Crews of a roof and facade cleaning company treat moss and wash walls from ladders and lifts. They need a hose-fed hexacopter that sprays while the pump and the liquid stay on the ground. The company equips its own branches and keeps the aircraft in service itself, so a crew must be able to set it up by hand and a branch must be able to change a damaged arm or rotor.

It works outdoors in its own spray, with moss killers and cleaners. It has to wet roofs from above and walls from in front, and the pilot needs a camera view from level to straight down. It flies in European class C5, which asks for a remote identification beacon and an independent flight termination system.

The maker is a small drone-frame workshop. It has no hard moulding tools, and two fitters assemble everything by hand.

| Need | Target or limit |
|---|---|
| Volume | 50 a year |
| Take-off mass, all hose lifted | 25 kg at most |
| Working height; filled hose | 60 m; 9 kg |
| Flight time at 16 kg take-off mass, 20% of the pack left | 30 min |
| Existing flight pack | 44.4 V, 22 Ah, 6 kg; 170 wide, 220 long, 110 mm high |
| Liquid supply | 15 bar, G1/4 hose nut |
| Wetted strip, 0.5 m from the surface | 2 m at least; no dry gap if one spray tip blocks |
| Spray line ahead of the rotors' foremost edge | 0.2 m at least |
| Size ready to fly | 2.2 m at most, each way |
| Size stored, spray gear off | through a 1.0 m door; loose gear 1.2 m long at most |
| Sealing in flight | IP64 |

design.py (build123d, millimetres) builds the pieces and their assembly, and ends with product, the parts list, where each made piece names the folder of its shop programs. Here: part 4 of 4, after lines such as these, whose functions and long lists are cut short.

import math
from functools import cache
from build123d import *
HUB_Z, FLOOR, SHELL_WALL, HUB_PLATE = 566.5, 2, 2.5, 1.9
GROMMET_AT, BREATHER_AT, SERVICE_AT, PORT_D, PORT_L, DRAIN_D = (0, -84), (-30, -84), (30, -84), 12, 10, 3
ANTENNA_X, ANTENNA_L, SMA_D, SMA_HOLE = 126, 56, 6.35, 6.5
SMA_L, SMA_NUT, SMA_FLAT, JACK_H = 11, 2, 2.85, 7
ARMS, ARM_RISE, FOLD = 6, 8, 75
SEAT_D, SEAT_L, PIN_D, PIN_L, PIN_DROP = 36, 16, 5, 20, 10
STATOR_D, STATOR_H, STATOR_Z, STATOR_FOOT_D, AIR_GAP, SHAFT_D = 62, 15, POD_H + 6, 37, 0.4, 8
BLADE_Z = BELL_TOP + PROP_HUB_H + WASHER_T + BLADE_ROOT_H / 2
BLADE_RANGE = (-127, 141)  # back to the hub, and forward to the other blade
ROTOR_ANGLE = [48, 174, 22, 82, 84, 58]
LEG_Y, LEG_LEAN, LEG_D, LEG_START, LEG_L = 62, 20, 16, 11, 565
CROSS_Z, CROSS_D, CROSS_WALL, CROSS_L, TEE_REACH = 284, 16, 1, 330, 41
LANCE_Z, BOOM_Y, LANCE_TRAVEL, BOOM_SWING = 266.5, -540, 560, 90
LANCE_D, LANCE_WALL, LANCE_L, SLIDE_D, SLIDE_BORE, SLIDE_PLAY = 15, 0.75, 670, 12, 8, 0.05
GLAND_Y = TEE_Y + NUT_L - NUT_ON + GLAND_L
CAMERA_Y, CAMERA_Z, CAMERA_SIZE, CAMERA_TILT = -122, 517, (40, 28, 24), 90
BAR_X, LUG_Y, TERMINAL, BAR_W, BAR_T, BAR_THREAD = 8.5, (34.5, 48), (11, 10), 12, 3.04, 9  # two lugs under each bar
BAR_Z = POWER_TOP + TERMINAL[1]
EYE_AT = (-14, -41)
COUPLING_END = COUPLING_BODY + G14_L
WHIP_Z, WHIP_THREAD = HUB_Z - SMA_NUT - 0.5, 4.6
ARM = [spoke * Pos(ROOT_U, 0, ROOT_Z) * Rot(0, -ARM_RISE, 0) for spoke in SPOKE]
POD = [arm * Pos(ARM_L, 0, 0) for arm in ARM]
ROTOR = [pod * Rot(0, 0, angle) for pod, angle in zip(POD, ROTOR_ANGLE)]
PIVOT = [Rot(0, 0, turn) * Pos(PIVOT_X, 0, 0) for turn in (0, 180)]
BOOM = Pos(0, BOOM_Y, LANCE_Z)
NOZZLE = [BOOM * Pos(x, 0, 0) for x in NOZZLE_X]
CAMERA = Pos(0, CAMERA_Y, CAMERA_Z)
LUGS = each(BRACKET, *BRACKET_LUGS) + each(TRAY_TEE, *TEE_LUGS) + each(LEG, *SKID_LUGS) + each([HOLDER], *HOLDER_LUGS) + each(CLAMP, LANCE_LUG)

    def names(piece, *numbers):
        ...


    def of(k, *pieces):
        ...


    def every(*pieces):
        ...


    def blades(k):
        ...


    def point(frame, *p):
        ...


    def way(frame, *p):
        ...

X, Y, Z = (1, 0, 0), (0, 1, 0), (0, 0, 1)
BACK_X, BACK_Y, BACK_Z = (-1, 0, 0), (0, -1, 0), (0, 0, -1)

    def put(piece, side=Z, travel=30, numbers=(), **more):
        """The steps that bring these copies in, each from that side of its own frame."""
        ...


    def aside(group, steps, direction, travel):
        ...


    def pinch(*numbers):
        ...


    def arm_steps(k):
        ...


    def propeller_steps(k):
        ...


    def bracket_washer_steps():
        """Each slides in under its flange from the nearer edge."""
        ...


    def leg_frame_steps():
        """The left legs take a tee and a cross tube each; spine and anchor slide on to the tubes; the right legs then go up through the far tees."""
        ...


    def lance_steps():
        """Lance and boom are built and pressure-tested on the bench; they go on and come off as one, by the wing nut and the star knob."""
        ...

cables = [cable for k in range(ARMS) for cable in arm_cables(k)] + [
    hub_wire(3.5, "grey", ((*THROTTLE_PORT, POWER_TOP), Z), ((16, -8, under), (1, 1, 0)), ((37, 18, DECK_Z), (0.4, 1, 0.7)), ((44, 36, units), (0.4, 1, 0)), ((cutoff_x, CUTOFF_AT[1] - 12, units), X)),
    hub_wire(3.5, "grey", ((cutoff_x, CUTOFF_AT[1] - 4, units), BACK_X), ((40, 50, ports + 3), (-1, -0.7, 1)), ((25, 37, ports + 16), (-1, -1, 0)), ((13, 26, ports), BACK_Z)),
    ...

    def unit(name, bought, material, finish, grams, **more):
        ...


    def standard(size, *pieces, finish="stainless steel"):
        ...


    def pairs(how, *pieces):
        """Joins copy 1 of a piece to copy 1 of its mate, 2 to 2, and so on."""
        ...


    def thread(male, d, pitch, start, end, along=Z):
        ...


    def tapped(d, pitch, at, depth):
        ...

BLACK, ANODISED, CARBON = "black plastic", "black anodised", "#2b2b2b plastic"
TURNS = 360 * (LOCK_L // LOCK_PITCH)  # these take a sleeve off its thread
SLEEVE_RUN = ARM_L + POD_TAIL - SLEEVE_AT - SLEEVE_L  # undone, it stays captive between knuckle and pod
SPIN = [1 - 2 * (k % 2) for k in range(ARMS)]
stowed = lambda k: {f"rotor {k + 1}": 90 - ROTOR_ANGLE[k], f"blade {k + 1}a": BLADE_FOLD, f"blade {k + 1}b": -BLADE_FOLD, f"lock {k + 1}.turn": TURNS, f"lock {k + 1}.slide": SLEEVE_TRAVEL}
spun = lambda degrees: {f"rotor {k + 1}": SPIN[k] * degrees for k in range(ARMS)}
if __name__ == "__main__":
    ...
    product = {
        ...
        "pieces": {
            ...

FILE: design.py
            **unit("Battery socket", "polarised, keyed anti-spark panel socket 100 V, 250 A, 500 A peak, with M5 terminals", "PA6", BLACK, 45,
                   threads=[tapped(5, 0.8, (side * BAR_X, 0, BAR_Z - HUB_Z), -BAR_THREAD) for side in (-1, 1)]),
            **unit("Battery lug", "nine-pin solder terminal M5, 100 A, 200 A peak", "brass", "aluminium", 8, threads=[tapped(5, 0.8, (0, 0, TERMINAL[1]), -BAR_THREAD)]),
            **unit("Motor socket", "XT60PW board socket 60 A", "PA6", "yellow plastic", 5), **unit("Motor plug", "XT60 plug 60 A", "PA6", "yellow plastic", 4),

            **unit("Antenna", "2.4 GHz whip antenna with SMA plug", "TPU", BLACK, 4, threads=[thread(False, SMA_D, 0.706, 0, -WHIP_THREAD)]),
            **unit("Antenna jack", "sealed SMA bulkhead jack on a lead with MMCX plug", "brass", "brass", 4, threads=[thread(True, SMA_D, 0.706, -FLOOR - HUB_PLATE, -SMA_L)]),
            **unit("Antenna nut", "SMA bulkhead nut 1/4-36", "brass", "brass", 0.5, threads=[thread(False, SMA_D, 0.706, 0, SMA_NUT)]),
            **unit("Camera grommet", "silicone sealing grommet for three leads, 12 mm hole", "silicone", "black rubber", 1),
            **unit("Breather", "screw-in vent and drain M12 x 1.5, IP66", "PA6", BLACK, 2, threads=[thread(True, PORT_D, 1.5, 0, -PORT_L)]),
            **unit("Breather nut", "castellated counter nut M12 x 1.5", "PA6", BLACK, 1, threads=[thread(False, PORT_D, 1.5, 0, 5)]),
            **unit("Service socket", "sealed M12 USB panel socket with cap, IP67", "PA6", BLACK, 5, threads=[thread(True, PORT_D, 1.5, 0, -PORT_L)]),
            **unit("Service nut", "counter nut M12 x 1.5", "PA6", BLACK, 1, threads=[thread(False, PORT_D, 1.5, 0, 5)]),
            **standard("ORING 35x1.8", "Sleeve ring", finish="black rubber"), **standard("ISO2338 3x12", "Camera pivot"),
            **standard("ISO2338 3x16", "Tee pin"), **standard("ISO4762 M4x20", "Nut screw", finish="dark grey steel"),
            **standard("ISO2338 3x36", "Root pin"), **standard("ISO2338 3x40", "Pod pin"), **standard("ISO2338 2x18", "Knob pin"), **standard("ISO4026 M3x16", "Boom stop"),
            **standard("ISO10511 M3", "Bracket nut", "Leg nut", "Pinch nut", "Tray nut", "Stop nut", "Board nut", "Socket nut", "Pilot nut"),
            **standard("ISO4017 M5x30", "Front clamp bolt"), **standard("ISO4017 M5x50", "Rear clamp bolt"), **standard("ISO4035 M5", "Keeper nut"), **standard("DIN315 M5", "Wing nut"),
            **standard("TAPPING 2.9x13", "Saddle screw"), **standard("ORING 9x3", "Guide seal", finish="black rubber"), **standard("ORING 8.5x1.5", "Knob seal", finish="black rubber"),
            **standard("ORING 11.5x1.5", "Small tee seal", finish="black rubber"), **standard("ORING 12.5x1.5", "Large tee seal", finish="black rubber"),
            **standard("ISO4762 M2x8", "Tilt screw"), **standard("ISO4762 M3x10", "Prop screw"), **standard("ISO4762 M3x12", "Pod clamp screw"),
            **standard("ISO4762 M3x16", "Pinch bolt", finish="dark grey steel"),
            **standard("ISO4762 M3x25", "Leg bolt", finish="dark grey steel"), **standard("ISO4762 M3x30", "Tray screw", finish="dark grey steel"),
            **standard("ISO7380 M3x12", "Socket screw"), **standard("ISO7380 M3x16", "Bracket screw", "Hanger screw", "Pilot screw"),
            **standard("ISO7380 M3x20", "Stop screw", "Board screw"), **standard("ISO7380 M3x8", "Standoff screw", "Deck screw", "Canopy screw", "Radio screw", "Driver screw"),
            **standard("ISO7380 M4x10", "Root screw", "Root top screw"), **standard("ISO7380 M5x10", "Bar screw"),
        },
        "bodies": {
            "frame": ["Lower plate-1"],
            **{f"arm {k + 1}": of(k, "Arm knuckle", "Knuckle grommet", "Arm tube", "Root pin", "Pod pin", "Tube bung", "Power unit case", "Light lens", "Pod clamp screw") for k in range(ARMS)},
            **{f"sleeve {k + 1}": of(k, "Lock sleeve") for k in range(ARMS)},
            **{f"rotor {k + 1}": of(k, "Power unit rotor", "Prop hub", "Prop screw") for k in range(ARMS)},
            **{f"blade {k + 1}{letter}": names(blades(k)[0], blades(k)[1 + n]) for k in range(ARMS) for n, letter in enumerate("ab")},
            "camera": every("Camera", "Tilt rotor"),
            "lance": every("Lance slide", "Lance guide", "Guide seal", "Boom tee", "Socket seal", "Tee pin", "Boom stop", "Boom knob", "Knob seal", "Knob pin"),
            "boom": every("Boom", "Boom hub", "Small tee seal", "Large tee seal", "Boom cap", "Cap seal", "Nozzle body", "Nozzle strap", "Saddle screw", "Strainer seal", "Fan tip", "Nozzle cap"),
        },
        "joins": [
            *pairs("press", ("Root liner", "Root block"), ("Knuckle grommet", "Arm knuckle"), ("Tube bung", "Arm tube"),
                   ("Root seal", "Root block"), ("Camera grommet", "Lower plate"), ("Knob pin", "Boom tee")),
            *[[pin, "Boom tee-1", "press"] for pin in names("Tee pin")],
            ["Hose coupling-1", "Lance tube-1", "weld"],  # TIG, all round
            *[[f"Foot-{n}", f"Skid-{(n + 1) // 2}", "press"] for n in range(1, 5)],
            # plugged, and held by the spring of their contacts
            *pairs("press", ("Motor plug", "Motor socket")),
            *pairs("glue", ("Arm tube", "Arm knuckle"), ("Root pin", "Arm tube"), ("Boom hub", "Boom"),
                   ("Rail clip", "Rail"), ("Edge trim", "Tray"), ("Lance gland", "Lance tube"),
                   ("Lance guide", "Lance slide"), ("Boom tee", "Lance slide"), ("Tilt rotor", "Camera"), ("Camera pivot", "Camera yoke")),
            *[[f"Leg bracket-{n}", f"Rail-{(n + 1) // 2}", "glue"] for n in range(1, 5)], *[["Tray spine-1", tube, "glue"] for tube in names("Cross tube")],
            *[[sleeve, f"Leg bracket-{n // 4 + 1}", "glue"] for n, sleeve in enumerate(names("Bracket sleeve"))],
            # held by double-sided tape, so that each can be peeled off
            *pairs("glue", ("Beacon", "Beacon holder"), ("Pilot pad", "Pilot plate"), ("Flight controller", "Pilot pad"),
                   ("Satellite receiver", "Upper plate"), ("Termination unit", "Upper plate"),
                   ("Canopy gasket", "Front shell"), ("Canopy gasket", "Rear shell")),
            ["Current sensor-1", "Bus bar-2", "glue"],
            # silicone sealant, which also closes the seam between the shells and the gaps round the root blocks
            *pairs("glue", ("Front shell", "Lower plate"), ("Rear shell", "Lower plate")),
            # neutral-curing sealant, which closes the pin's holes and lets it be driven out to change a power unit
            *pairs("glue", ("Pod pin", "Arm tube")),
            # medium thread locker, as on every screw that has no lock nut
            *pairs("glue", ("Hinge pin", "Root block"), ("Boom stop", "Boom tee")),
            *pairs("clamp", ("Power unit case", "Arm tube"), ("Leg bracket", "Leg"), ("Tray tee", "Leg"), ("Skid tee", "Leg")), ["Beacon holder-1", "Leg-3", "clamp"],
            *[[f"Skid tee-{n}", f"Skid-{(n + 1) // 2}", "clamp"] for n in range(1, 5)], *[[f"Tray tee-{n}", f"Cross tube-{tube}", "clamp"] for n, tube in enumerate((1, 2, 2, 1), 1)],
            *[[clamp, "Lance tube-1", "clamp"] for clamp in names("Lance clamp")], *[[body, "Boom-1", "clamp"] for body in every("Nozzle body", "Nozzle strap")],
            *[[part, "Power board-1", "solder"] for part in every("Motor socket", "Battery lug")],
            *pairs("snap", ("Hole trim", "Tray")), *[[damper, plate, "snap"] for damper in names("Damper") for plate in every("Camera hanger", "Camera yoke")],
        ],
        "joints": [
            *[joint for k in range(ARMS) for joint in (
                {"name": f"fold {k + 1}", "type": "hinge", "on": "frame", "moves": f"arm {k + 1}", "at": point(ARM[k], 0, 0, -PIN_DROP), "axis": way(ARM[k], *Y), "range": [0, FOLD],
                 "after": stowed(k), "holds_by": [f"Friction washer-{2 * k + 1}", f"Arm knuckle-{k + 1}"]},
                # a union nut: it turns and slides on the arm, and its thread on the root block leads it until it comes off
                {"name": f"lock {k + 1}", "type": "turn-slide", "on": f"arm {k + 1}", "moves": f"sleeve {k + 1}", "at": point(ARM[k], 0, 0, 0), "axis": way(ARM[k], *X),
                 "range": {"slide": [0, SLEEVE_RUN], "turn": [0, TURNS]}, "holds_by": of(k, "Lock sleeve", "Arm knuckle")},
                {"name": f"rotor {k + 1}", "type": "hinge", "on": f"arm {k + 1}", "moves": f"rotor {k + 1}", "at": point(POD[k], 0, 0, STATOR_Z), "axis": way(POD[k], *Z)},
                *[{"name": f"blade {k + 1}{letter}", "type": "hinge", "on": f"rotor {k + 1}", "moves": f"blade {k + 1}{letter}", "at": point(ROTOR[k] * PIVOT[n], 0, 0, BLADE_Z),
                   "axis": way(POD[k], *Z), "range": sorted(SPIN[k] * angle for angle in BLADE_RANGE), "holds_by": [f"Prop hub-{k + 1}", *names(blades(k)[0], blades(k)[1 + n])]} for n, letter in enumerate("ab")])],
            {"name": "camera tilt", "type": "hinge", "on": "frame", "moves": "camera", "at": point(CAMERA, 0, 0, 0), "axis": X, "range": [0, CAMERA_TILT]},
            {"name": "lance", "type": "slide", "on": "frame", "moves": "lance", "at": [0, GLAND_Y, LANCE_Z], "axis": BACK_Y, "range": [0, LANCE_TRAVEL], "holds_by": ["Lance nut-1", "Lance slide-1"]},
            {"name": "boom", "type": "hinge", "on": "lance", "moves": "boom", "at": point(BOOM, 0, 0, 0), "axis": BACK_X, "range": [0, BOOM_SWING], "holds_by": ["Boom knob-1", "Boom hub-1"]},
        ],
        "stops": [
            *[{"joint": f"fold {k + 1}", "at": angle, "between": of(k, "Arm knuckle", "Root block")} for k in range(ARMS) for angle in (0, FOLD)],
            *[{"joint": f"lock {k + 1}.slide", "at": at, "between": of(k, "Lock sleeve", end)} for k in range(ARMS) for at, end in ((0, "Arm knuckle"), (SLEEVE_RUN, "Power unit case"))],
            {"joint": "lance", "at": 0, "between": ["Boom tee-1", "Lance nut-1"]}, {"joint": "lance", "at": LANCE_TRAVEL, "between": ["Lance guide-1", "Lance nut-1"]},
            *[{"joint": "boom", "at": angle, "between": ["Boom hub-1", "Boom stop-1"]} for angle in (0, BOOM_SWING)],
        ],
        # 180 rpm/V gives 0.053 N m per A: 23 A rated, 54 A peak. A rotor takes 1.1 N m in hover at 25 kg, and 2.7 N m for 100 N at 6,000 rpm
        "drives": [*[{"joint": f"rotor {k + 1}", "by": of(k, "Power unit case", "Power unit rotor"), "rated": 1.2, "peak": 2.85, "speed": 36000, "brake": False} for k in range(ARMS)],
                   {"joint": "camera tilt", "by": ["Tilt stator-1", "Tilt rotor-1"], "rated": 0.012, "peak": 0.025, "speed": 60, "brake": False}],
        "tools": [{"on": "Hose anchor-1", "at": [0, LEG_Y + EYE_AT[0], CROSS_Z + EYE_AT[1]], "payload_kg": 9},  # 60 m of filled hose
                  {"on": "Boom tee-1", "at": point(BOOM, 0, 0, 0), "payload_kg": 1.3}],  # the spray's recoil of 13 N, as a weight
        "balances": True,
        "carries": [{"on": ["Tray-1"], "newtons": 60}, {"on": ["Hose anchor-1"], "newtons": 90}],  # the flight pack and the hose
        "cables": cables,
        "order": [
            {"put": ["Lower plate-1"]}, *put("Front shell", BACK_Y, 170), *put("Rear shell", Y, 170), *put("Antenna jack", Z, 50), *put("Antenna nut"), *put("Antenna", BACK_Z),
            *put("Camera grommet"), *put("Breather"), *put("Breather nut", Z, 50), *put("Service socket"), *put("Service nut", Z, 50),
            *put("Root block", Z, 60), *put("Root screw"), *put("Root liner", Z, 15), *put("Standoff", Z, 50), *put("Standoff screw"),
            *put("Leg bracket", BACK_Z), *put("Bracket sleeve", BACK_Z, 15), *bracket_washer_steps(), *put("Bracket screw"), *put("Bracket nut", Z, 50),
            *put("Battery socket", BACK_Z, 40), *put("Socket screw"), *put("Socket nut", Z, 50),
            *put("Camera hanger", BACK_Z), *put("Hanger sleeve", BACK_Z, 15), *put("Hanger washer", Z, 15), *put("Hanger screw"), *put("Board screw"), *put("Spacer", Z, 50, range(1, 5)),
            *aside("power", [{"put": ["Power board-1"]}, *put("Motor socket"), *put("Battery lug")], Z, 50), *put("Board nut", Z, 50),
            *put("Bus bar", Z, 40, [1]), *aside("sensor", [{"put": ["Bus bar-2"]}, *put("Current sensor", Y, 45)], Z, 40), *put("Bar screw"),
            *leg_frame_steps(), *put("Leg bolt"), *put("Leg nut", Z, 15),
            *put("Skid tee", BACK_Z, 45), *put("Skid", Z, 370), *put("Foot", BACK_Z, 60), *pinch(*range(1, len(LUGS) - 1)),
            *put("Rail", BACK_Z, 230), *put("Rail clip", Z, 15),
            *[step for k in range(ARMS) for step in arm_steps(k)], *put("Motor plug", X, 12),
            *aside("deck", [{"put": ["Upper plate-1"]}, *put("Spacer", Z, 20, range(5, 9)), *put("Pilot plate"), *put("Pilot screw"), *put("Pilot nut"), *put("Pilot pad"),
                            *put("Flight controller"), *put("Radio unit"), *put("Radio screw"), *put("Satellite receiver"), *put("Termination unit")], Z, 30),
            *put("Root top screw"), *put("Deck screw"), *put("Pillar"), *put("Tray saddle", Z, 15, range(1, 5)),
            # the trim is pushed on to the edge from a length, bit by bit
            {"group": "tray", "steps": [{"put": ["Tray-1"]}, {"put": ["Edge trim-1"], "in_place": "wound"}, *put("Hole trim"), *put("Side stop"), *put("Front stop"),
                                        *put("Stop sleeve", X), *put("Stop screw"), *put("Stop nut")]},
            {"put": ["@tray"], "path": [[0, 0, 12], [0, -360, 0]]}, *put("Tray screw"), *put("Tray saddle", Z, 20, range(5, 9)), *put("Tray nut"),
            *aside("lance", lance_steps(), BACK_Z, 60), *put("Wing nut"), *put("Knob post", Z, 35), *put("Star knob"),
            *put("Damper", BACK_Z),
            *aside("gimbal", [{"put": ["Camera yoke-1"]}, *put("Gimbal driver"), *put("Driver screw"),
                              *aside("camera", [{"put": ["Camera-1"]}, {"put": every("Tilt rotor", "Tilt stator"), "from": X, "travel": 20}], BACK_Z, 35),
                              *put("Tilt screw"), *put("Camera pivot", BACK_Z, 20)], BACK_Z, 20),
            *put("Canopy gasket"), *put("Canopy", Z, 50), *put("Sealing washer"), *put("Canopy screw"),
            *[step for k in range(ARMS) for step in propeller_steps(k)],
        ],
        "show": [
            {"move": {"lance": LANCE_TRAVEL, "boom": 60}, "seconds": 1},
            {"move": {"camera tilt": 60, **spun(1440)}, "seconds": 1.6, "steady": True},
            {"move": {"camera tilt": 0, **{f"rotor {k + 1}": SPIN[k] * 2880 + 90 - ROTOR_ANGLE[k] for k in range(ARMS)}}, "seconds": 1.6, "steady": True},
            {"move": {"boom": 0, "lance": 0}, "seconds": 0.8},
            {"move": {joint: value for k in range(ARMS) for joint, value in stowed(k).items() if not joint.startswith("rotor")}, "seconds": 0.8},
            {"move": {joint: value for k in range(ARMS) for joint, value in ((f"fold {k + 1}", FOLD), (f"lock {k + 1}.slide", SLEEVE_RUN))}, "seconds": 1},
        ],
        "spec": {
            "grams": 10100,
            "volts": 44.4, "watts": 3000,  # in hover at 25 kg, with all of the hose lifted
            "ip": 64, "run_hours": 0.5,  # at 16 kg, on 80% of the pack
            "mates": [["Hose coupling-1", "G1/4"]],
            "loads": [*[{"on": f"Prop hub-{k + 1}", "newtons": 100, "way": way(POD[k], *Z)} for k in (0, 5)],  # full thrust on a side arm and a front arm; the others are alike
                      {"on": "Boom tee-1", "newtons": 13, "way": Z}, {"in": "Lance tube-1", "bar": 15}, {"in": "Boom-1", "bar": 15}],
            "flows": [{"of": "water", "bar": 15, "in": [0, GLAND_Y + LANCE_L + COUPLING_END - 2, LANCE_Z], "out": point(nozzle, 0, 0, -37.5), "bore": 1.2} for nozzle in NOZZLE],
        },
    }
